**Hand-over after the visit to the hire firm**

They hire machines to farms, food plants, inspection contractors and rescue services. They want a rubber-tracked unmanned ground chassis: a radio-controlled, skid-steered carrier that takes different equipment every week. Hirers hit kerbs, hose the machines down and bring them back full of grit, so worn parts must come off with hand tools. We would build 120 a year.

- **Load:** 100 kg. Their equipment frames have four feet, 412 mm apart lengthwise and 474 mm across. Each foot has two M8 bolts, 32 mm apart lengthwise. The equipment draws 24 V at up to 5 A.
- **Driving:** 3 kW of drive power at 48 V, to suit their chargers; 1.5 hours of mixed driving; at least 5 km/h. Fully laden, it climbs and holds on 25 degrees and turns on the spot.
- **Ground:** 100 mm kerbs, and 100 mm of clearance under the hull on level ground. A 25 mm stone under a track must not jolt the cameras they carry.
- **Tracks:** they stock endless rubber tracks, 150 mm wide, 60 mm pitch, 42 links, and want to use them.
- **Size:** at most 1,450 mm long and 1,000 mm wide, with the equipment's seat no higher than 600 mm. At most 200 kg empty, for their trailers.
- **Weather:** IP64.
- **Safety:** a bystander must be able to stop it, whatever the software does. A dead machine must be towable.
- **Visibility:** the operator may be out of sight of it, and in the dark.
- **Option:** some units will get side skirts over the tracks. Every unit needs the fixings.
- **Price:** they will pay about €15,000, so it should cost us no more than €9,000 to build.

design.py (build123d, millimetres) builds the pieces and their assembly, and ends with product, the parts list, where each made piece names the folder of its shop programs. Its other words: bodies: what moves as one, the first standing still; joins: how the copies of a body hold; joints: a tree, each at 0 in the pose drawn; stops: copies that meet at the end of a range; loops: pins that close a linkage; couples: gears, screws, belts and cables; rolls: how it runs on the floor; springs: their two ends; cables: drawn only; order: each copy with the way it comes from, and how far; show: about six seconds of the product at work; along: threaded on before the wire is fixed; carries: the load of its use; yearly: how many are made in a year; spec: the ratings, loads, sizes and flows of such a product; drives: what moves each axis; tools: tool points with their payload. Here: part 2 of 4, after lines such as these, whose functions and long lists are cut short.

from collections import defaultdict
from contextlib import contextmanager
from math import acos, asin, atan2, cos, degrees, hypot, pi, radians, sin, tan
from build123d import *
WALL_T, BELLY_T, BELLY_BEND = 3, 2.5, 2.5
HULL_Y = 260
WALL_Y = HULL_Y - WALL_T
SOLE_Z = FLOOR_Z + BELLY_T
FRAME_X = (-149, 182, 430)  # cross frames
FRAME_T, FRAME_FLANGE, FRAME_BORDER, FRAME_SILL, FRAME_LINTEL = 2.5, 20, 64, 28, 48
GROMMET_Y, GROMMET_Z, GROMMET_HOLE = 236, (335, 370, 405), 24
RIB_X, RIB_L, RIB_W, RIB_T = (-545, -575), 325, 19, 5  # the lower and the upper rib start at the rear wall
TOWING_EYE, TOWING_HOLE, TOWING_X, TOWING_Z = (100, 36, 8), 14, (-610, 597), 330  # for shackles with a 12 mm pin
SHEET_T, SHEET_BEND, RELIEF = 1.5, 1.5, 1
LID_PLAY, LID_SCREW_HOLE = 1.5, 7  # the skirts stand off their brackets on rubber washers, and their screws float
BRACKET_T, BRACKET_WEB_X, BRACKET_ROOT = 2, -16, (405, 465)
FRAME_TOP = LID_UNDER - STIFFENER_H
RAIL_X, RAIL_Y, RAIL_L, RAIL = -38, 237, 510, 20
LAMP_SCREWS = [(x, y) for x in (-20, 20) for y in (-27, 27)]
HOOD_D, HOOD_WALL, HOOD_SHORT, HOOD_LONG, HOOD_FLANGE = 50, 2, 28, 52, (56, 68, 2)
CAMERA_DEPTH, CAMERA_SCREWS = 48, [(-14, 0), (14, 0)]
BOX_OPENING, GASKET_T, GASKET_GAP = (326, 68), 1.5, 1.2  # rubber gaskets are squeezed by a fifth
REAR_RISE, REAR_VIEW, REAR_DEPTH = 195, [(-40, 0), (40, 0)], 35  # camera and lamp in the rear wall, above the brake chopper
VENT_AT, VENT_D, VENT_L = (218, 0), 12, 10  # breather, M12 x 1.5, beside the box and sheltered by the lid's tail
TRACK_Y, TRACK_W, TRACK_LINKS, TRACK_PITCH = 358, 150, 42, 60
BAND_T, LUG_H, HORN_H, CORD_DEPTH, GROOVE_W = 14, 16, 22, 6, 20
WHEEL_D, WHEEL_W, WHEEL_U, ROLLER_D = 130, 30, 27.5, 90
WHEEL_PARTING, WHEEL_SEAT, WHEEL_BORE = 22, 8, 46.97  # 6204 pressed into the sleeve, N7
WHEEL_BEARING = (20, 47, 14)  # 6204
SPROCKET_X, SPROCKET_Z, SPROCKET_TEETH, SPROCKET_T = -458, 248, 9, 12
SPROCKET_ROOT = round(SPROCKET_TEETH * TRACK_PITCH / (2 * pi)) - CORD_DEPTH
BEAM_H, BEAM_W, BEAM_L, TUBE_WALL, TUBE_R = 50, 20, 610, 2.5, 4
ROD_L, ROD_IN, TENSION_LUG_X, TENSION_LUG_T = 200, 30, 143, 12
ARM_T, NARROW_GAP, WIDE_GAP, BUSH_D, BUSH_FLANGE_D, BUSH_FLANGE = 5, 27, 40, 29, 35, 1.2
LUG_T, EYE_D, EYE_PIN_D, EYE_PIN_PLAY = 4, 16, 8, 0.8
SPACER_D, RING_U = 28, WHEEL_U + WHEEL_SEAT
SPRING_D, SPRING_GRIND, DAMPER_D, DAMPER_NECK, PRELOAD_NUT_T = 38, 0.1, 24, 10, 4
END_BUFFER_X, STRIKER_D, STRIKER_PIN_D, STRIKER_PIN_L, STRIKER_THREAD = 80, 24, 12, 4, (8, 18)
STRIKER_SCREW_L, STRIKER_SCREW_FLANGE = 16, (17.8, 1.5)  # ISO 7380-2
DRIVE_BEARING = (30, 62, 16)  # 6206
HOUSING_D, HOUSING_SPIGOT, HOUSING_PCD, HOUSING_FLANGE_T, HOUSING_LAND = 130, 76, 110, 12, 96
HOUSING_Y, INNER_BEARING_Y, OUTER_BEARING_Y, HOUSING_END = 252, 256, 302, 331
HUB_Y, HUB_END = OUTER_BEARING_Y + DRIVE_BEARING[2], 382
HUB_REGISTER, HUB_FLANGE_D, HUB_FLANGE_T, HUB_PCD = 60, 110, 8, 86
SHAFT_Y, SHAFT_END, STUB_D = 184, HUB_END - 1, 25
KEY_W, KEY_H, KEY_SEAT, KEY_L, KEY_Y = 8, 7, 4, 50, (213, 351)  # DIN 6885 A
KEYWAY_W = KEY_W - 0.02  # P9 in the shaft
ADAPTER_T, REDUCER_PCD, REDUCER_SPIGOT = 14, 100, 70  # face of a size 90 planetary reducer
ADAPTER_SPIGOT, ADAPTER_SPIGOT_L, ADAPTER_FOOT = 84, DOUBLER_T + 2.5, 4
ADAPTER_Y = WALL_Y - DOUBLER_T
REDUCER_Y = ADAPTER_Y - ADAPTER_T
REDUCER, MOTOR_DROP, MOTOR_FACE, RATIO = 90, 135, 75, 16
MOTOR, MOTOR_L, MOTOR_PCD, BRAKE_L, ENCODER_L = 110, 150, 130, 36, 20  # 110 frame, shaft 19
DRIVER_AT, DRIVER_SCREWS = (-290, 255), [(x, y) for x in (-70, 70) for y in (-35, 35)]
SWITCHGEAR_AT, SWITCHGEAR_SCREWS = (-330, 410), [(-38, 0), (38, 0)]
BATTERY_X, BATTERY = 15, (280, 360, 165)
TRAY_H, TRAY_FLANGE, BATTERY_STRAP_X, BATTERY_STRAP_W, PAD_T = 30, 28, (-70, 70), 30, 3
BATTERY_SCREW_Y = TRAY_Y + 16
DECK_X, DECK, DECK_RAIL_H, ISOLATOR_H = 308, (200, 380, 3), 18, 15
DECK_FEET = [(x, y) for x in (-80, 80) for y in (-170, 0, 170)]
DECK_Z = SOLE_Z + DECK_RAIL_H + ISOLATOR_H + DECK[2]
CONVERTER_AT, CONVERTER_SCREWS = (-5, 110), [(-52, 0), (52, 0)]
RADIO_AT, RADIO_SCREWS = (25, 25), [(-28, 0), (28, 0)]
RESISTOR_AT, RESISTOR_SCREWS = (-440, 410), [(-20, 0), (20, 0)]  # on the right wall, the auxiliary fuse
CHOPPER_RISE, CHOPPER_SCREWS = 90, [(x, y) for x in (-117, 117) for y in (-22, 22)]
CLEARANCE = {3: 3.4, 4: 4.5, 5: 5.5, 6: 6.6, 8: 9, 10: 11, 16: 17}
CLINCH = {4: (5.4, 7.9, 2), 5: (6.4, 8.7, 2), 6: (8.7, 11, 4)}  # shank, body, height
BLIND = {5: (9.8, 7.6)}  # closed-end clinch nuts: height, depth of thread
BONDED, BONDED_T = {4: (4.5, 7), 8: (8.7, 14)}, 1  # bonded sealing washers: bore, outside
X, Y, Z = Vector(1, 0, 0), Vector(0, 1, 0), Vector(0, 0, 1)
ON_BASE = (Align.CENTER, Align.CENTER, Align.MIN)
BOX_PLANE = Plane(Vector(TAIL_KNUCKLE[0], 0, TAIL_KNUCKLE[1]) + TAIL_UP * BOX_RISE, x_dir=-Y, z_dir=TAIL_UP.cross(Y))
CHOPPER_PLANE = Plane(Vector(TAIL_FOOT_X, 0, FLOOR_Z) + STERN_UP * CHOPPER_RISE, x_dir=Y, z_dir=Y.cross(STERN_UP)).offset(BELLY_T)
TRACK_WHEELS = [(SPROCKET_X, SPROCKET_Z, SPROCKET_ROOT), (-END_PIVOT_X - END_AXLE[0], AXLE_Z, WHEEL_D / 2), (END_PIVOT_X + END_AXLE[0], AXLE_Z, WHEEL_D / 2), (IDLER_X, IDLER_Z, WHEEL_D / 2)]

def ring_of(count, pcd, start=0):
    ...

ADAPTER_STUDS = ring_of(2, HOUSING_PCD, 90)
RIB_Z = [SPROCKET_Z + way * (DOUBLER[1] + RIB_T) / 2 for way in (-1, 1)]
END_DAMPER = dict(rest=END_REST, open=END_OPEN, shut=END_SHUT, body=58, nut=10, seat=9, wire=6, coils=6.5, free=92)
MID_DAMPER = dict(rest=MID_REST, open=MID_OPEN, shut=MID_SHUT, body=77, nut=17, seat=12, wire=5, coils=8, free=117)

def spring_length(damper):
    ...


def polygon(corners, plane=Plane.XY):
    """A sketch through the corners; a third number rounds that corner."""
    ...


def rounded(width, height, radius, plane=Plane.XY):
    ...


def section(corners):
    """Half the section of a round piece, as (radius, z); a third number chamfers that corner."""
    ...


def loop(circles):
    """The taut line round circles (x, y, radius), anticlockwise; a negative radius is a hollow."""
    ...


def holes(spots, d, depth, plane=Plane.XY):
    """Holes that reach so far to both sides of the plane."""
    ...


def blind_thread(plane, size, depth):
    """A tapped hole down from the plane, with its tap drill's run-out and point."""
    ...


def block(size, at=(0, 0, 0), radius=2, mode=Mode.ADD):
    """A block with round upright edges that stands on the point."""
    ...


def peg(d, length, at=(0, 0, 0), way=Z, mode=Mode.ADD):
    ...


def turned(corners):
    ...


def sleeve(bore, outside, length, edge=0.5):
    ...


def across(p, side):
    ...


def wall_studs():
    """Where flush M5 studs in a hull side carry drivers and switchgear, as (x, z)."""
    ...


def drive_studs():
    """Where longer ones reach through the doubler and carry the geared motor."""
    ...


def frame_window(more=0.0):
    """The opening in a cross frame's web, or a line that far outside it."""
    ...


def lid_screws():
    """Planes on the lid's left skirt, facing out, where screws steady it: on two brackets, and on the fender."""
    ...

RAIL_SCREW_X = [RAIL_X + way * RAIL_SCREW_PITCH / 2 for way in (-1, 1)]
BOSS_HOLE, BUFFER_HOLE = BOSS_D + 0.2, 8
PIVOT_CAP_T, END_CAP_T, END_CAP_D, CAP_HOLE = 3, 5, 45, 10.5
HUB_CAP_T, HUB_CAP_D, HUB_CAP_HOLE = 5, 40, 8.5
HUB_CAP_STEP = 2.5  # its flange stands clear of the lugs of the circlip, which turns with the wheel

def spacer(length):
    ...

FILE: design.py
def make_short_wheel_spacer():
    return spacer(RING_U - WIDE_GAP / 2 - ARM_T)


def make_long_wheel_spacer():
    return spacer(RING_U - NARROW_GAP / 2 - ARM_T)


def make_hub_cap():
    """It clamps the bearing's inner ring, and shields its seal."""
    return turned([(HUB_CAP_HOLE / 2, 0), (SPACER_D / 2, 0, 0.3), (SPACER_D / 2, HUB_CAP_STEP), (HUB_CAP_D / 2, HUB_CAP_STEP), (HUB_CAP_D / 2, HUB_CAP_T, 1), (HUB_CAP_HOLE / 2, HUB_CAP_T)])


EYE_W, EYE_HEAD_D = BEAM_W - 0.5, 14
EYE_SPACER_L = (NARROW_GAP - BEAM_W) / 2


def make_eye_spacer():
    return sleeve(EYE_PIN_D + 0.2, EYE_HEAD_D, EYE_SPACER_L, 0.3)


def clip_groove(grip):
    """For an E-clip DIN 6799 6: diameter, start and width."""
    return 6, -grip - EYE_PIN_PLAY - 0.8, 0.8


def eye_pin(grip):
    """A headed pin; z = 0 is under its head."""
    (d, start, width), r, head = clip_groove(grip), (EYE_PIN_D - 0.05) / 2, EYE_HEAD_D / 2
    return turned([(0, start - 1.5), (r, start - 1.5, 0.4), (r, start), (d / 2, start), (d / 2, start + width), (r, start + width), (r, 0), (head, 0), (head, 2, 0.5), (0, 2)])


LUG_GRIP, NARROW_GRIP, WIDE_GRIP = BEAM_W + 2 * LUG_T, NARROW_GAP + 2 * ARM_T, WIDE_GAP + 2 * ARM_T


def make_short_eye_pin():
    return eye_pin(LUG_GRIP)


def make_middle_eye_pin():
    return eye_pin(NARROW_GRIP)


def make_long_eye_pin():
    return eye_pin(WIDE_GRIP)


WHEEL_HUB, WHEEL_LIP, CLIP_GROOVE = 27.5, (20.5, WHEEL_SEAT - 3), (49.5, 1.85)  # groove for a circlip DIN 472 47
WHEEL_HUB_D, WHEEL_SLEEVE_D, WHEEL_KEY = 58, 53, (51.4, 13, 3)  # the groove that keys the sleeve in the nylon: diameter, start, width


def wheel_sleeve_outside():
    r, (d, start, width) = WHEEL_SLEEVE_D / 2, WHEEL_KEY
    return [(r, WHEEL_LIP[1]), (r, start), (d / 2, start), (d / 2, start + width), (r, start + width), (r, WHEEL_HUB)]


def make_wheel_sleeve():
    """The bearing's seat, which keeps its fit when the nylon round it swells or creeps; knurled outside."""
    seat, groove, bearing_end = WHEEL_BORE / 2, CLIP_GROOVE[0] / 2, WHEEL_SEAT + WHEEL_BEARING[2]
    clip = [(seat, bearing_end + CLIP_GROOVE[1]), (groove, bearing_end + CLIP_GROOVE[1]), (groove, bearing_end), (seat, bearing_end)]
    return turned([*wheel_sleeve_outside(), (seat, WHEEL_HUB, 0.8), *clip, (seat, WHEEL_SEAT), (WHEEL_LIP[0], WHEEL_SEAT), WHEEL_LIP])


def moulded_wheel(d, hole, pcd):
    """Rim, web, ribs and hub, all drafted from a parting in the web, and moulded round the sleeve."""
    r, boss, mid = d / 2, WHEEL_HUB_D / 2, WHEEL_PARTING
    rim = [(r - 4.1, mid - 2), (r - 3.8, 0), (r - 0.25, 0, 1), (r, mid), (r - 0.1, WHEEL_W, 1), (r - 4.2, WHEEL_W), (r - 4.4, mid + 2)]
    hub = [(boss, mid + 2), (boss - 0.2, WHEEL_HUB), *wheel_sleeve_outside()[::-1], (boss - 0.3, WHEEL_LIP[1]), (boss, mid - 2)]
    with BuildPart() as part:
        revolve(section(rim + hub), Axis.Z)
        fillet(part.edges().filter_by(GeomType.CIRCLE).filter_by(lambda edge: abs(abs(edge.arc_center.Z - mid) - 2) < 0.01), 1)
        for angle in range(30, 360, 60):
            rib = polygon([(-1, WHEEL_SEAT), (1, WHEEL_SEAT), (1.3, mid), (-1.3, mid)], Plane.YZ.offset(boss - 1))
            extrude(Rot(0, 0, angle) * rib, r - boss - 2)
        for x, y in ring_of(6, pcd):
            cone = section([(0, mid - 2), (hole / 2 + 0.1, mid - 2), (hole / 2, mid), (hole / 2 + 0.1, mid + 2), (0, mid + 2)])
            revolve(Pos(x, y) * cone, Axis((x, y, 0), Z), mode=Mode.SUBTRACT)
    return part.part


def make_wheel():
    return moulded_wheel(WHEEL_D, 20, 82)


def make_return_roller():
    return moulded_wheel(ROLLER_D, 7, 68)


def coil(damper):
    """Both ends are ground; z = 0 is its end as coiled."""
    bore, r, end = SPRING_D / 2 - damper["wire"], SPRING_D / 2, SPRING_GRIND + spring_length(damper)
    return turned([(bore, SPRING_GRIND), (r, SPRING_GRIND), (r, end), (bore, end)])


def make_end_spring():
    return coil(END_DAMPER)


def make_middle_spring():
    return coil(MID_DAMPER)


# ---------------------------------------------------------------- drive; z of the round pieces is y on the left side

HOUSING_FLANGE_Y = HULL_Y + GASKET_GAP
SEAL_Y = HOUSING_END - 7
HUB_FLANGE_Y = TRACK_Y + SPROCKET_T / 2
HUB_KEYWAY = DRIVE_BEARING[0] / 2 + KEY_H - KEY_SEAT + 0.3
SHAFT_THREAD, SHAFT_COLLAR_D, HOUSING_GROOVE = (10, 24), 36, (65, 2.15)


def make_bearing_housing():
    """Both bearings slide in from outside (H7: the load stands still on their outer rings), against a lip; a circlip DIN 472 62 holds them.

    A land inside the gasket bears on the hull, so that the screws clamp metal on metal."""
    spigot, flange, bore, face = HOUSING_SPIGOT / 2, HOUSING_D / 2, (DRIVE_BEARING[1] + 0.02) / 2, HOUSING_FLANGE_Y + HOUSING_FLANGE_T
    land = HOUSING_LAND / 2
    outside = [(spigot - 0.02, HOUSING_Y, 1), (spigot - 0.02, HULL_Y), (land, HULL_Y), (land, HOUSING_FLANGE_Y), (flange, HOUSING_FLANGE_Y, 0.5), (flange, face, 1), (spigot + 2, face, 3), (spigot + 2, HOUSING_END, 1.5)]
    groove, groove_end = HOUSING_GROOVE[0] / 2, HUB_Y + HOUSING_GROOVE[1]
    inside = [(bore, HOUSING_END, 1), (bore, groove_end), (groove, groove_end), (groove, HUB_Y), (bore, HUB_Y), (bore, INNER_BEARING_Y), (27, INNER_BEARING_Y), (27, HOUSING_Y)]
    with BuildPart() as part:
        revolve(section(outside + inside), Axis.Z)
        holes(ring_of(6, HOUSING_PCD), CLEARANCE[8], face)
    return part.part


def make_bearing_spacer():
    """Between the outer rings, so that nothing pushes through the balls; it is 0.1 shorter than the shaft's collar."""
    return sleeve(55, DRIVE_BEARING[1] - 0.2, OUTER_BEARING_Y - INNER_BEARING_Y - DRIVE_BEARING[2] - 0.1)


def make_housing_gasket():
    with BuildPart() as part:
        peg(HOUSING_D, GASKET_T)
        holes([(0, 0)], HOUSING_LAND + 1, GASKET_T)
        holes(ring_of(6, HOUSING_PCD), CLEARANCE[8], GASKET_T)
    return part.part


ADAPTER_COUNTERBORE, ADAPTER_NUT_ROOM = (11, 7), (13, ADAPTER_T - ADAPTER_FOOT)


def make_reducer_adapter():
    """Its spigot hangs the geared motor in the hull's wall, and two studs hold it there; its bore centres the housing."""
    step, end, spots = HOUSING_Y - 1, ADAPTER_Y + ADAPTER_SPIGOT_L, ring_of(4, REDUCER_PCD, 45)
    outside = [(HOUSING_D / 2, REDUCER_Y, 1), (HOUSING_D / 2, ADAPTER_Y, 0.5), (ADAPTER_SPIGOT / 2, ADAPTER_Y), (ADAPTER_SPIGOT / 2, end, 0.5)]
    with BuildPart() as part:
        revolve(section([(REDUCER_SPIGOT / 2, REDUCER_Y, 0.5), *outside, (HOUSING_SPIGOT / 2, end, 0.5), (HOUSING_SPIGOT / 2, step), (REDUCER_SPIGOT / 2, step)]), Axis.Z)
        holes(ring_of(6, HOUSING_PCD), 8, ADAPTER_Y)
        holes(spots, CLEARANCE[6], ADAPTER_Y)
        holes(spots, *ADAPTER_COUNTERBORE, Plane.XY.offset(ADAPTER_Y))
        holes(ADAPTER_STUDS, CLEARANCE[5], ADAPTER_Y)
        holes(ADAPTER_STUDS, *ADAPTER_NUT_ROOM, Plane.XY.offset(REDUCER_Y))
    return part.part


def keyway(radius, z):
    """The plane of a key's floor, with its length along x."""
    return Plane((radius - KEY_SEAT, 0, z), x_dir=Z, z_dir=X)


KEYWAYS = [keyway(STUB_D / 2, KEY_Y[0]), keyway(DRIVE_BEARING[0] / 2, KEY_Y[1])]


def shaft_section(stock=0.0):
    """Stub for the reducer, bearing seats k5 either side of a collar, and the hub's seat; stock is left for grinding."""
    stub, seat, hub = (d / 2 + stock for d in (STUB_D - 0.02, DRIVE_BEARING[0] + 0.01, DRIVE_BEARING[0] - 0.02))
    collar, shoulder = SHAFT_COLLAR_D / 2, INNER_BEARING_Y + DRIVE_BEARING[2]
    inner = [(0, SHAFT_Y), (stub, SHAFT_Y, 1 + stock), (stub, HOUSING_Y), (seat, HOUSING_Y, 1 + stock), (seat, shoulder), (collar, shoulder, 0.5)]
    return inner + [(collar, OUTER_BEARING_Y, 0.5), (seat, OUTER_BEARING_Y), (seat, HUB_Y), (hub, HUB_Y + 1), (hub, SHAFT_END, 1 + stock), (0, SHAFT_END)]


def make_sprocket_shaft():
    with BuildPart() as part:
        revolve(section(shaft_section()), Axis.Z)
        for plane in KEYWAYS:
            with BuildSketch(plane):
                SlotOverall(KEY_L, KEYWAY_W)
            extrude(amount=KEY_H, mode=Mode.SUBTRACT)
        blind_thread(Plane.XY.offset(SHAFT_END), *SHAFT_THREAD)
    return part.part


def make_sprocket_hub():
    """Its sleeve runs in the lip seal and clamps the outer bearing; the sprocket is bolted behind its flange."""
    bore, register, face = DRIVE_BEARING[0] / 2, (HUB_REGISTER - 0.04) / 2, HUB_FLANGE_Y + HUB_FLANGE_T
    step = HUB_FLANGE_Y - SPROCKET_T - 1
    outside = [(20, HUB_Y, 1), (20, step), (register, step, 1), (register, HUB_FLANGE_Y), (HUB_FLANGE_D / 2, HUB_FLANGE_Y, 0.5), (HUB_FLANGE_D / 2, face, 1), (26, face), (26, HUB_END, 1)]
    with BuildPart() as part:
        revolve(section([(bore, HUB_Y, 0.5), *outside, (bore, HUB_END, 0.5)]), Axis.Z)
        holes(ring_of(6, HUB_PCD), CLEARANCE[8], HUB_END)
        with Locations((HUB_KEYWAY / 2, 0, HUB_Y)):
            Box(HUB_KEYWAY, KEY_W, HUB_END - HUB_Y, align=ON_BASE, mode=Mode.SUBTRACT)
    return part.part


def make_sprocket():
    root, tip = SPROCKET_ROOT - 4, SPROCKET_ROOT + BAND_T - 2
    with BuildPart() as part:
        with BuildSketch() as sketch:
            Circle(SPROCKET_ROOT)
            with PolarLocations(0, SPROCKET_TEETH, start_angle=180):
                Polygon((root, -14), (tip, -5.5), (tip, 5.5), (root, 14), align=None)
            fillet([v for v in sketch.vertices() if hypot(v.X, v.Y) > SPROCKET_ROOT + 1 or abs(v.Y) > 1e-6], 4)
        extrude(amount=SPROCKET_T)
        holes([(0, 0)], HUB_REGISTER, SPROCKET_T)
        holes(ring_of(6, HUB_PCD), CLEARANCE[8], SPROCKET_T)
        holes(ring_of(SPROCKET_TEETH, 126, 180), 16, SPROCKET_T)
    return part.part


def make_end_cap():
    return sleeve(CAP_HOLE, END_CAP_D, END_CAP_T)


# ---------------------------------------------------------------- bought units


def make_track():
    """Its origin is that of the robot, in its own middle plane: band, windows for the teeth, horns on the core bars, staggered lugs."""
    grown = lambda more: loop([(x, z, r + more) for x, z, r in TRACK_WHEELS])
    cords, edge, half = grown(CORD_DEPTH), TRACK_W / 2, GROOVE_W / 2
    first = cords.param_at_point((SPROCKET_X - SPROCKET_ROOT - CORD_DEPTH, SPROCKET_Z, 0))

    def link(k):
        """On the band's inside: x along it, y across, z outward."""
        at = (first + k / TRACK_LINKS) % 1
        way = cords.tangent_at(at)
        return Plane(cords.position_at(at), x_dir=way, z_dir=way.cross(Z)).offset(-CORD_DEPTH).location

    def tapered(base, top):
        return Solid.make_loft([Wire.make_polygon(base), Wire.make_polygon(top)], ruled=True)

    low, high = BAND_T - 4, BAND_T + LUG_H + 1
    lug = tapered([(-10, half, low), (24, half, low), (12, edge - 0.5, low), (-22, edge - 0.5, low)], [(-1, half + 3, high), (15, half + 3, high), (4, edge - 10, high), (-12, edge - 10, high)])
    horn = tapered([(-13, half, 3), (13, half, 3), (13, half + 15.5, 3), (-13, half + 15.5, 3)], [(-7, half + 2, -HORN_H), (7, half + 2, -HORN_H), (7, half + 11, -HORN_H), (-7, half + 11, -HORN_H)])
    window = Solid.make_box(31, GROOVE_W - 2, 2 * BAND_T + 8, Plane((-15.5, 1 - half, -8)))
    links = range(TRACK_LINKS)
    with BuildPart() as part:
        extrude(Face(grown(BAND_T), [grown(0)]), edge, both=True)
        add([link(k + shift) * shape for k in links for shift, shape in ((0.25, lug), (0.75, lug.mirror(Plane.XZ)), (0.5, horn), (0.5, horn.mirror(Plane.XZ)))])
        add([link(k) * window for k in links], mode=Mode.SUBTRACT)
        extrude(Face(grown(BAND_T + LUG_H)), TRACK_W, both=True, mode=Mode.INTERSECT)
    return part.part


def eye(z, width):
    peg(EYE_D, 14, (0, -7, z), Y)
    peg(12, width, (0, -width / 2, z), Y)


def damper_body(damper):
    """Along z from its eye; the preload nut runs on its M24 x 1.5 thread."""
    stroke, top, r = damper["open"] - damper["shut"], damper["body"] - 4, DAMPER_D / 2
    with BuildPart() as part:
        eye(0, EYE_W)
        revolve(section([(0, 5), (6, 5), (6, DAMPER_NECK), (r, DAMPER_NECK), (r, damper["body"], 1), (0, damper["body"])]), Axis.Z)
        peg(18.1, stroke + 4, (0, 0, top), -Z, Mode.SUBTRACT)
        peg(8.1, 4, (0, 0, top), Z, Mode.SUBTRACT)
        holes([(0, 0)], EYE_PIN_D, EYE_W, Plane.XZ)
    return part.part


def damper_rod(damper):
    """Piston, rod, spring seat and eye, as they stand at rest."""
    end, piston = damper["rest"], damper["body"] - 4 - (damper["open"] - damper["rest"])
    seat, pilot = end - damper["seat"], SPRING_D / 2 - damper["wire"] - 0.2
    with BuildPart() as part:
        eye(end, WIDE_GAP - 0.2)
        revolve(section([(0, piston - 4), (9, piston - 4), (9, piston), (4, piston), (4, seat - 2), (pilot, seat - 2), (pilot, seat), (SPRING_D / 2, seat), (SPRING_D / 2, seat + 2.5, 1), (6, seat + 2.5), (6, end - 5), (0, end - 5)]), Axis.Z)
        holes([(0, end)], EYE_PIN_D, WIDE_GAP, Plane.XZ)
    return part.part


def make_preload_nut():
    with BuildPart() as part:
        add(sleeve(DAMPER_D, SPRING_D, PRELOAD_NUT_T, 0.3))
        holes(ring_of(6, SPRING_D, 30), 4, PRELOAD_NUT_T)
    return part.part


def buffer(tip, foot, height):
    """From its tip to its foot; its barb pops through the beam's wall."""
    neck, inside = BUFFER_HOLE / 2, height + TUBE_WALL
    return turned([(0, 0), (tip / 2, 0, 1.5), (foot / 2, height), (neck, height), (neck, inside), (neck + 1.2, inside), (neck - 1.5, inside + 5), (0, inside + 5)])


COLLAR_SCREW = (-16, 8, 24)


def make_reducer():
    """Right-angle planetary: output face on z = 0, the motor's flange toward +x."""
    flange = Plane((MOTOR_FACE, 0, -MOTOR_DROP), x_dir=Y, z_dir=X)
    with BuildPart() as part:
        peg(REDUCER_SPIGOT - 0.04, 3)
        block((REDUCER, REDUCER, 16), (0, 0, -16), 8)
        peg(REDUCER - 2, MOTOR_DROP, way=-Z)
        block((REDUCER,) * 3, (0, 0, -MOTOR_DROP - REDUCER / 2), 8)
        peg(REDUCER - 6, MOTOR_FACE, (0, 0, -MOTOR_DROP), X)
        extrude(rounded(MOTOR, MOTOR, 8, flange), -16)
        peg(95, 4, flange.origin, -X, Mode.SUBTRACT)
        peg(52, 46, flange.origin, -X, Mode.SUBTRACT)
        peg(26.1, MOTOR_FACE, flange.origin, -X, Mode.SUBTRACT)
        for way in (-1, 1):
            peg(12, 2 * MOTOR, (MOTOR_FACE - COLLAR_SCREW[2], -MOTOR, way * COLLAR_SCREW[0] - MOTOR_DROP), Y, Mode.SUBTRACT)
        revolve(section([(0, 3), (20.05, 3), (20.05, -40), (34, -40), (34, -80), (20.05, -80), (20.05, -MOTOR_DROP - 21), (0, -MOTOR_DROP - 21)]), Axis.Z, mode=Mode.SUBTRACT)
        holes(ring_of(4, REDUCER_PCD, 45), 6, 14)
        holes(ring_of(4, MOTOR_PCD, 45), 8, 16, flange)
    return part.part


def keyed_bore(d, key_w, key_top, depth, plane):
    peg(d, depth, plane.origin, -plane.z_dir, Mode.SUBTRACT)
    extrude(polygon([(0, -key_w / 2), (key_top, -key_w / 2), (key_top, key_w / 2), (0, key_w / 2)], plane), -depth, mode=Mode.SUBTRACT)


def make_reducer_output():
    """The planet carrier, with its keyed hollow shaft."""
    with BuildPart() as part:
        revolve(section([(0, 3), (20, 3), (20, -40.1), (33, -40.1), (33, -79.9), (10, -79.9), (10, -MOTOR_DROP - 10), (0, -MOTOR_DROP - 10)]), Axis.Z)
        keyed_bore(STUB_D, KEY_W, STUB_D / 2 + KEY_H - KEY_SEAT + 0.3, REDUCER_Y + 5 - SHAFT_Y, Plane.XY.offset(3))
        revolve(section([(0, 3), (STUB_D / 2 + 1, 3), (STUB_D / 2, 2), (0, 2)]), Axis.Z, mode=Mode.SUBTRACT)
    return part.part


def make_reducer_input():
    """The pinion, with its clamping hub; in the motor's coordinates."""
    with BuildPart() as part:
        revolve(section([(0, 6), (25, 6), (25, 45.9), (13, 45.9), (13, MOTOR_FACE - 17), (8, MOTOR_FACE - 11), (0, MOTOR_FACE - 11)]), Axis.Z)
        keyed_bore(19, 6, 12.3, 36, Plane((0, 0, 6), x_dir=X, z_dir=-Z))
        with Locations((-17, 0, 6)):
            Box(18, 1.5, 36, align=ON_BASE, mode=Mode.SUBTRACT)
        peg(9.5, 20, COLLAR_SCREW, Y, Mode.SUBTRACT)
        peg(CLEARANCE[5], COLLAR_SCREW[1], COLLAR_SCREW, -Y, Mode.SUBTRACT)
        peg(5, 30, COLLAR_SCREW, -Y, Mode.SUBTRACT)
    return part.part


BRAKE_SCREWS, ENCODER_SCREWS = ring_of(3, 76, 30), ring_of(2, 56)
ENCODER_HUB, ENCODER_SET_Z = 8.5, 5  # radius of the disc's hub, and the height of its set screw
MOTOR_SOCKET, BRAKE_D, BRAKE_GLAND = -85, 100, 56
LEVER_PIVOT, LEVER_PIN, LEVER_L, LEVER_THROW = 15, 6, 120, 10  # the brake's hand release


def make_motor_stator():
    """Face on z = 0, shaft toward +z, socket on top (+y)."""
    with BuildPart() as part:
        peg(94.96, 3)
        block((MOTOR, MOTOR, 12), (0, 0, -12), 8)
        with BuildSketch():
            RegularPolygon(52, 8, major_radius=False, rotation=22.5)
        extrude(amount=-MOTOR_L)
        peg(24, 70, (0, 0, MOTOR_SOCKET), Y)
        revolve(section([(0, 3), (10.05, 3), (10.05, -22), (29.5, -22), (29.5, 18 - MOTOR_L), (10.05, 18 - MOTOR_L), (10.05, -MOTOR_L), (0, -MOTOR_L)]), Axis.Z, mode=Mode.SUBTRACT)
        holes(ring_of(4, MOTOR_PCD, 45), CLEARANCE[8], 12)
        holes(BRAKE_SCREWS, 5, 12, Plane.XY.offset(-MOTOR_L))
    return part.part


def make_motor_rotor():
    """Magnet core, keyed shaft, and a tail for brake and encoder."""
    tail, end = -MOTOR_L - 18, -MOTOR_L - BRAKE_L - ENCODER_L + 5
    with BuildPart() as part:
        revolve(section([(0, 40), (9.5, 40, 0.5), (9.5, 5), (10, 5), (10, -22.1), (29, -22.1), (29, 18.1 - MOTOR_L), (10, 18.1 - MOTOR_L), (10, -MOTOR_L), (7.5, -MOTOR_L), (7.5, tail), (4.5, tail), (4.5, end), (0, end)]), Axis.Z)
        with Locations((9, 0, 23), (5.5, 0, -MOTOR_L - 9)):
            Box(6, 6, 16)
    return part.part


def make_brake():
    """Spring-applied; stands on the motor's tail."""
    with BuildPart() as part:
        revolve(section([(33, 0), (BRAKE_D / 2, 0), (BRAKE_D / 2, BRAKE_L, 1), (8, BRAKE_L), (8, 18), (15, 18), (15, 12.1), (32, 12.1), (32, 3.9), (15, 3.9), (15, 0)]), Axis.Z)
        peg(10, BRAKE_GLAND, (0, 0, 26), Y)
        peg(16, BRAKE_L, mode=Mode.SUBTRACT)
        for way in (-1, 1):
            peg(LEVER_PIN + 0.1, 8, (way * BRAKE_D / 2, 0, LEVER_PIVOT), X * -way, Mode.SUBTRACT)
        holes(BRAKE_SCREWS, CLEARANCE[5], BRAKE_L)
        holes(ENCODER_SCREWS, 3, 8, Plane.XY.offset(BRAKE_L))
    return part.part


def make_brake_lever():
    """The hand release: pushed to the rear through the hatch, it latches the brake open, so that the robot can be towed."""
    r = BRAKE_D / 2 + 2
    with BuildPart() as part:
        with BuildSketch(Plane.XY.offset(LEVER_PIVOT)):
            Circle(r + 4)
            Circle(r, mode=Mode.SUBTRACT)
            with Locations((0, r)):
                Rectangle(3 * r, 2 * r + 10, mode=Mode.INTERSECT)
        extrude(amount=3.5, both=True)
        for way in (-1, 1):
            peg(LEVER_PIN, 11, (way * (r + 2), 0, LEVER_PIVOT), X * -way)
        peg(6, LEVER_L - r - 2, (0, r + 2, LEVER_PIVOT), Y)
        peg(14, 20, (0, LEVER_L, LEVER_PIVOT), -Y)
    return part.part


def make_brake_disc():
    with BuildPart() as part:
        revolve(section([(0, 0.5), (14, 0.5), (14, 4), (31, 4), (31, 12), (14, 12), (14, 17.5), (0, 17.5)]), Axis.Z)
        keyed_bore(15, 6, 8.8, 18, Plane((0, 0, 18), x_dir=-X, z_dir=Z))
    return part.part


def make_encoder():
    with BuildPart() as part:
        block((64, 14, 2))
        peg(46, ENCODER_L)
        peg(9, 32, (0, 0, 12), Y)
        revolve(section([(0, 0), (ENCODER_HUB + 0.5, 0), (ENCODER_HUB + 0.5, 7.9), (19, 7.9), (19, 10.1), (7.05, 10.1), (7.05, 17), (0, 17)]), Axis.Z, mode=Mode.SUBTRACT)
        peg(4, 25, (0, 0, ENCODER_SET_Z), -Y, mode=Mode.SUBTRACT)
        holes(ENCODER_SCREWS, CLEARANCE[3], 2)
    return part.part


def make_encoder_disc():
    """It slides on the motor's tail and is held by a set screw."""
    with BuildPart() as part:
        revolve(section([(4.51, 2), (ENCODER_HUB, 2), (ENCODER_HUB, 8), (18, 8), (18, 10), (7, 10), (7, 14), (4.51, 14)]), Axis.Z)
        peg(3, 10, (0, 0, ENCODER_SET_Z), -Y, mode=Mode.SUBTRACT)
    return part.part


def make_set_screw():
    return turned([(0, -4), (1.5, -4, 0.35), (1.5, 0), (0, 0)])


def ring(bore, outside, width):
    return turned([(bore / 2, 0), (outside / 2, 0), (outside / 2, width), (bore / 2, width)])


def circlip(groove, inside, t):
    with BuildPart() as part:
        add(ring(inside, groove, t))
        with Locations((groove / 2, 0, 0)):
            Box(groove / 2, 9, 3 * t, mode=Mode.SUBTRACT)
    return part.part


def make_lip_seal():
    return turned([(20, 1), (23, 1), (23, 5), (29, 5), (29, 0), (31.1, 0), (31.1, 7), (21, 7), (20, 4)])  # DIN 3760, 40 x 62 x 7


def make_key():
    with BuildPart() as part:
        with BuildSketch():
            SlotOverall(KEY_L, KEY_W)
        extrude(amount=KEY_H)
    return part.part


def make_battery():
    with BuildPart() as part:
        block(BATTERY, radius=8)
        block((36, 220, 6), (-115, 0, BATTERY[2]))
        for y, d in ((90, 14), (-90, 14), (0, 18)):
            peg(d, 18, (-115, y, BATTERY[2]))
    return part.part


def footed(foot, body, screws, size, posts=()):
    """A cased unit on a foot plate, with its terminals as (x, y, diameter) on top."""
    with BuildPart() as part:
        block(foot, radius=3)
        block(body, radius=3)
        for x, y, d in posts:
            peg(d, body[2] + 8, (x, y, 0))
        holes(screws, CLEARANCE[size], foot[2])
    return part.part


DRIVER_PLUGS = {"plus": (-48, 12), "minus": (-28, 12), "motor": (-2, 18), "encoder": (22, 10), "can in": (38, 8), "can out": (52, 8)}


def make_driver():
    """Its base lies on the hull wall for cooling; its plugs face up (+y)."""
    with BuildPart() as part:
        add(footed((152, 100, 4), (126, 96, 42), DRIVER_SCREWS, 5))
        with Locations((0, 0, 42)):
            with GridLocations(12, 1, 10, 1):
                Box(2, 90, 5, align=ON_BASE)
        for x, d in DRIVER_PLUGS.values():
            peg(d, 58, (x, 0, 26), Y)
    return part.part


def make_contactor():
    return footed((90, 40, 4), (58, 54, 56), SWITCHGEAR_SCREWS, 5, [(-15, 8, 12), (15, 8, 12), (0, -16, 8)])


def make_fuse():
    return footed((90, 34, 4), (60, 32, 28), SWITCHGEAR_SCREWS, 5, [(-20, 0, 12), (20, 0, 12)])


def make_resistor():
    return footed((52, 22, 4), (25, 20, 16), RESISTOR_SCREWS, 5, [(-8, 0, 4), (8, 0, 4)])


def make_auxiliary_fuse():
    return footed((52, 22, 4), (25, 22, 22), RESISTOR_SCREWS, 5, [(-8, 0, 6), (8, 0, 6)])


def make_chopper():
    return footed((250, 70, 4), (216, 66, 32), CHOPPER_SCREWS, 5, [(-15, 0, 10), (15, 0, 10)])


def make_converter():
    return footed((116, 60, 3), (92, 74, 32), CONVERTER_SCREWS, 4, [(-25, 22, 10), (-25, -22, 10)])

def make_radio_link():
    return footed((66, 18, 3), (44, 30, 14), RADIO_SCREWS, 4, [(12, 0, 8), (-12, 0, 6), (0, 8, 6)])


def make_lamp():
    """Its flange lies on the inside of the wall, z = 0, and its lens looks through; its threads are blind."""
    with BuildPart() as part:
        block((*HOOD_FLANGE[:2], 10), (0, 0, -10), 6)
        revolve(section([(0, -48), (5, -48), (5, -40), (23, -40, 3), (23, 0), (19.5, 0), (19.5, 20, 2), (0, 22)]), Axis.Z)
        holes(LAMP_SCREWS, 4, 8)
    return part.part


def make_camera():
    with BuildPart() as part:
        block((42, 42, 28), radius=4)
        revolve(section([(0, 28), (13, 28), (13, 44, 1), (9, 44), (0, 45)]), Axis.Z)
        peg(8, 28, (0, 0, 12), Y)
        holes(CAMERA_SCREWS, 4, 10)
    return part.part


BUSH_L, STOP_DEPTH, ISOLATOR_DEPTH, SOCKET_DEPTH, AERIAL_DEPTH, STOP_TRAVEL = 12, 46, 56, 32, 16, 4


def panel_barrel(depth, front):
    """It goes through the panel from the front, and a nut on its M22 bush draws its flange, z = 0, on to a seal."""
    return turned([(0, -depth), (10, -depth, 1), (10, -BUSH_L), (11, -BUSH_L), (11, 0), *front])


def make_stop_switch():
    return panel_barrel(STOP_DEPTH, [(15, 0), (15, 10), (7.05, 10), (7.05, 8), (9.05, 8), (9.05, 5 - STOP_TRAVEL), (0, 5 - STOP_TRAVEL)])


def make_stop_button():
    return turned([(0, 5), (9, 5), (9, 8), (7, 8), (7, 16), (19, 16), (19, 24), (13, 29), (0, 31)])


def make_socket():
    return panel_barrel(SOCKET_DEPTH, [(15, 0), (15, 4), (13, 4), (13, 14, 1), (0, 14)])


def make_payload_socket():
    return panel_barrel(SOCKET_DEPTH, [(15, 0), (15, 4), (10, 4), (10, 12, 1), (0, 12)])  # smaller than the charger's plug and keyed apart


def make_aerial():
    return panel_barrel(AERIAL_DEPTH, [(22, 0), (21, 10), (15, 15), (0, 16)])


def make_rear_camera():
    return panel_barrel(REAR_DEPTH, [(15, 0), (15, 6, 1), (8, 6), (8, 5), (0, 5)])


def make_rear_lamp():
    return panel_barrel(REAR_DEPTH, [(15, 0), (15, 5, 1), (0, 7)])


def make_isolator():
    """It goes through the panel from behind; z = 0 is its shoulder."""
    with BuildPart() as part:
        block((52, 52, ISOLATOR_DEPTH), (0, 0, -ISOLATOR_DEPTH), 17)
        peg(22, BUSH_L)
        revolve(section([(0, -10), (8.05, -10), (8.05, 0), (5.05, 0), (5.05, BUSH_L), (0, BUSH_L)]), Axis.Z, mode=Mode.SUBTRACT)
    return part.part


def make_isolator_knob():
    with BuildPart() as part:
        revolve(section([(0, -9.9), (8, -9.9), (8, -0.1), (5, -0.1), (5, BUSH_L + 0.5), (10.5, BUSH_L + 0.5), (10.5, BUSH_L + 5, 1), (0, BUSH_L + 5)]), Axis.Z)
        block((6, 20, 20), (0, 0, BUSH_L + 1), 2.5)
    return part.part


def make_panel_nut():
    return nut(22, 5, 27)


def make_panel_seal():
    return ring(22, 30, GASKET_T)


def make_vent():
    """Its membrane lets air through and keeps water out; its head, z = 0, bears on the wall round its own O-ring."""
    with BuildPart() as part:
        hexagon(17, 6)
        peg(VENT_D, VENT_L, way=-Z)
        peg(VENT_D / 2, VENT_L, way=-Z, mode=Mode.SUBTRACT)
    return part.part


def make_isolator_mount():
    with BuildPart() as part:
        revolve(section([(0, -8), (3, -8), (3, 0), (10, 0), (10, 2), (8.5, ISOLATOR_H / 2), (10, ISOLATOR_H - 2), (10, ISOLATOR_H), (0, ISOLATOR_H)]), Axis.Z)
        holes([(0, 0)], 6, 8, Plane.XY.offset(ISOLATOR_H))
    return part.part


def make_edge_guard():
    """A U-section round a cross frame's opening, where cables cross it."""
    with BuildPart() as part:
        extrude(Pos(-1.5, 0, 0) * frame_window(5), FRAME_T + 3)
        extrude(frame_window(6), FRAME_T, mode=Mode.SUBTRACT)
        extrude(frame_window(), FRAME_T)
        extrude(frame_window(-1.5), 3 * FRAME_T, both=True, mode=Mode.SUBTRACT)
    return part.part


def make_grommet():
    r = GROMMET_HOLE / 2
    return turned([(r - 2, -2), (r + 2, -2), (r + 2, 0), (r, 0), (r, FRAME_T), (r + 2, FRAME_T), (r + 2, FRAME_T + 2), (r - 2, FRAME_T + 2)])


# ---------------------------------------------------------------- standard fasteners

# Screws in tapped holes of the running gear, the drives and the lid carry a locking patch, DIN 267-28.
SPANNER = {5: 8, 8: 13, 10: 16, 16: 24}
HEX_KEY = {3: 2, 4: 2.5, 5: 3, 6: 4, 8: 5, 10: 6}


def hexagon(flats, height, z=0.0, mode=Mode.ADD):
    with BuildSketch(Plane.XY.offset(z)) as sketch:
        RegularPolygon(flats / 2, 6, major_radius=False)
    extrude(sketch.sketch, height, mode=mode)


def cap_screw(d, length):
    r = {3: 5.5, 4: 7, 5: 8.5, 6: 10, 8: 13}[d] / 2
    with BuildPart() as part:
        revolve(section([(0, -length), (d / 2, -length, d / 12), (d / 2, 0), (r, 0), (r, d, d / 10), (0, d)]), Axis.Z)
        hexagon(HEX_KEY[d] * 1.25, -d / 2, d, Mode.SUBTRACT)
    return part.part


def button_screw(d, length):
    r, h = {4: 7.6, 5: 9.5, 6: 10.5, 8: 14, 10: 17.5}[d] / 2, 0.55 * d
    with BuildPart() as part:
        revolve(section([(0, -length), (d / 2, -length, d / 12), (d / 2, 0), (r, 0), (r, 0.15 * h), (0.8 * r, 0.6 * h), (0.42 * r, h), (0, h)]), Axis.Z)
        hexagon(HEX_KEY[d], -0.6 * h, h, Mode.SUBTRACT)
    return part.part


def make_striker_screw():
    (size, _), (flange_d, flange_t) = STRIKER_THREAD, STRIKER_SCREW_FLANGE
    with BuildPart() as part:
        add(button_screw(size, STRIKER_SCREW_L))
        peg(flange_d, flange_t)
    return part.part


def countersunk_screw(d, length):
    """Its origin is the middle of its top face."""
    with BuildPart() as part:
        revolve(section([(0, -length), (d / 2, -length, d / 12), (d / 2, -0.62 * d), (1.12 * d, 0), (0, 0)]), Axis.Z)
        hexagon(HEX_KEY[d], -0.4 * d, 0, Mode.SUBTRACT)
    return part.part


def hex_bolt(d, length):
    with BuildPart() as part:
        hexagon(SPANNER[d], {8: 5.3, 10: 6.4}[d])
        peg(d, length, way=-Z)
    return part.part


def nut(d, height, flats=None):
    with BuildPart() as part:
        hexagon(flats or SPANNER[d], height)
        holes([(0, 0)], d, height)
    return part.part


def locking_nut(d, thread_length, height):
    with BuildPart() as part:
        hexagon(SPANNER[d], thread_length)
        peg(0.93 * SPANNER[d], height)
        holes([(0, 0)], d, height)
    return part.part


def blind_nut(d):
    (shank, body, _), (height, depth) = CLINCH[d], BLIND[d]
    return turned([(d / 2, -0.9), (shank / 2, -0.9), (shank / 2, 0), (body / 2, 0), (body / 2, height, 1), (0, height), (0, depth + 0.8), (d / 2, depth)])


def stud(length):
    return turned([(0, 0), (2.5, 0), (2.5, length, 0.6), (0, length)])


def clinch_nut(d):
    shank, body, height = CLINCH[d]
    return turned([(d / 2, -0.9), (shank / 2, -0.9), (shank / 2, 0), (body / 2, 0), (body / 2, height), (d / 2, height)])


def make_e_clip():
    with BuildPart() as part:
        add(ring(6, 12, 0.7))
        with Locations((6, 0, 0)):
            Box(12, 5.3, 2, mode=Mode.SUBTRACT)
    return part.part


def make_tension_rod():
    return turned([(0, -ROD_L), (8, -ROD_L, 0.6), (8, 0), (0, 0)])


# ---------------------------------------------------------------- where each copy goes, in the order of assembly

PLACES, BODIES = defaultdict(list), defaultdict(list, hull=[])
JOINS, JOINTS, STOPS, LOOPS, COUPLES, SPRINGS, DRIVES, CABLES = [], [], [], [], [], [], [], []
STEPS = [[]]
UNITS = {}


def copy(piece, place, body="hull"):
    PLACES[piece].append(place.location if isinstance(place, Plane) else place)
    name = f"{piece}-{len(PLACES[piece])}"
    if body:
        BODIES[body].append(name)
    return name


def step(names, way=None, travel=40, **more):
    STEPS[-1].append({"put": list(names), **({"from": list(way), "travel": travel} if way else {}), **more})
    return names


def put(piece, place, way=None, travel=40, body="hull", **more):
    """One copy, or a list of copies that come the same way."""
    names = step([copy(piece, p, body) for p in (place if isinstance(place, list) else [place])], way, travel, **more)
    return names if isinstance(place, list) else names[0]


@contextmanager
def group(name, way=None, travel=40, **more):
    """What is put within is built aside, and then goes in as one."""
    STEPS.append([])
    yield
    steps = STEPS.pop()
    STEPS[-1].append({"group": name, "steps": steps})
    step([f"@{name}"], way, travel, **more)


def join(kind, one, *others):
    JOINS.extend([one, other, kind] for other in others)


def hinge(name, on, at, axis, **more):
    JOINTS.append({"name": name, "type": "hinge", "on": on, "moves": name, "at": list(at), "axis": list(axis), **more})


def joint(name):
    return next(j for j in JOINTS if j["name"] == name)


def over(plane, spots, z=0.0, flip=False):
    """Places on a plane, that far above it."""
    return [Plane(plane.from_local_coords((x, y, z)), plane.x_dir, plane.z_dir * (-1 if flip else 1)) for x, y in spots]


def fasten(piece, plane, spots, z=0.0, body="hull", flip=False, travel=30):
    """Screws or nuts that come in along the plane's normal."""
    places = over(plane, spots, z, flip)
    return put(piece, places, places[0].z_dir, travel, body)


def clinch(sheet, size, plane, spots, z=0.0, flip=False, kind="Clinch"):
    """Self-clinching nuts; blind ones where a hole would let water into the hull."""
    # The sheet flows into an undercut of each nut and locks it; knurl and undercut are drawn plain
    join("press", sheet, *fasten(f"{kind} nut M{size}", plane, spots, z, flip=flip, travel=10))


def fasten_sealed(piece, size, plane, spots, z, travel=30):
    """Screws with a bonded sealing washer under each head."""
    fasten(f"Sealing washer M{size}", plane, spots, z, travel=5)
    fasten(piece, plane, spots, z + BONDED_T, travel=travel)


def on_wall(side, at):
    """On the inside of a hull side: z into the hull, y up."""
    return Plane((at[0], side * WALL_Y, at[1]), x_dir=X * side, z_dir=Y * -side)


def mirrored(plane, side):
    return Plane(across(plane.origin, side), z_dir=across(plane.z_dir, side))


TRAY_PLANE, DECK_PLANE = Plane((BATTERY_X, 0, SOLE_Z)), Plane((DECK_X, 0, DECK_Z))
BATTERY_SCREWS = [(x, side * BATTERY_SCREW_Y) for x in BATTERY_STRAP_X for side in (-1, 1)]
FRAME_PLANES = [Plane((x, 0, 0), x_dir=X * (1 if x > 0 else -1)) for x in FRAME_X]
SKIRT_SEATS = []


def weld_hull():
    belly = put("Belly", Location())
    join("press", belly, *put("Wall stud", over(CHOPPER_PLANE, CHOPPER_SCREWS, -BELLY_T), -CHOPPER_PLANE.z_dir, 20))
    join("weld", belly, put("Switch box", BOX_PLANE, BOX_PLANE.z_dir))
    with group("battery tray", Z, 400):
        tray = put("Battery tray", TRAY_PLANE)
        clinch(tray, 6, TRAY_PLANE, BATTERY_SCREWS, TRAY_H - SHEET_T, flip=True)
    join("weld", belly, tray)
    for x in sorted({x for x, _ in DECK_FEET}):
        with group(f"deck rail {'rear' if x < 0 else 'front'}", Z, 400):
            plane = Plane((DECK_X + x, 0, SOLE_Z))
            rail = put("Deck rail", plane)
            clinch(rail, 6, plane, [(0, y) for a, y in DECK_FEET if a == x], DECK_RAIL_H - SHEET_T, flip=True)
        join("weld", belly, rail)
    sides, doublers = [], []
    for side in (-1, 1):
        with group(f"{'left' if side > 0 else 'right'} wall", Y * side):
            sides.append(put("Hull side", Plane.XZ.offset(-max(side * HULL_Y, side * WALL_Y))))
            join("press", sides[-1], *put("Wall stud", [on_wall(side, at).offset(-WALL_T) for at in wall_studs()], Y * side, 20))
            join("press", sides[-1], *put("Drive stud", [on_wall(side, at).offset(-WALL_T) for at in drive_studs()], Y * side, 25))
            doublers.append(put("Wall doubler", on_wall(side, (SPROCKET_X, SPROCKET_Z)), Y * -side))
            join("weld", sides[-1], doublers[-1])
    join("weld", belly, *sides)
    for side, wall, doubler in zip((-1, 1), sides, doublers):
        for x, z in zip(RIB_X, RIB_Z):
            rib = Plane((x + RIB_L / 2, side * WALL_Y, z), x_dir=X, z_dir=Z * -side).offset(-RIB_T / 2)
            join("weld", put("Wall rib", rib, path=[[0, -side * 30, 0], [40, 0, 0], [0, 0, 400]]), wall, doubler)
    for plane in FRAME_PLANES:
        join("weld", put("Cross frame", plane, Z, 400), belly, *sides)
    for side, wall, name in zip((-1, 1), sides, ("Right fender", "Left fender")):
        with group(name.lower(), Y * side):
            fender = put(name, Location())
            clinch(fender, 5, mirrored(lid_screws()[-1], side), [(0, 0)], -2 * SHEET_T - LID_PLAY, flip=True)
            SKIRT_SEATS.append((fender, mirrored(lid_screws()[-1], side)))
        join("weld", wall, fender)
        join("weld", wall, *put("Towing eye", [Plane((x, side * HULL_Y, TOWING_Z), x_dir=X if x > 0 else -X, z_dir=Y * side) for x in TOWING_X], Y * side))
        for end, screw in zip(("rear", "front"), lid_screws()):
            tab = mirrored(screw, side).offset(-SHEET_T - LID_PLAY)
            with group(f"{'left' if side > 0 else 'right'} {end} skirt bracket", Y * side):
                bracket = put("Skirt bracket", Plane(tab.origin, x_dir=X * side))
                clinch(bracket, 5, tab, [(0, 0)], -BRACKET_T, flip=True)
            join("weld", wall, bracket)
            SKIRT_SEATS.append((bracket, mirrored(screw, side)))
        join("weld", wall, *put("Lid lug", [Plane((x, side * RAIL_Y, FRAME_TOP), x_dir=Y * side) for x in RAIL_SCREW_X], Z))
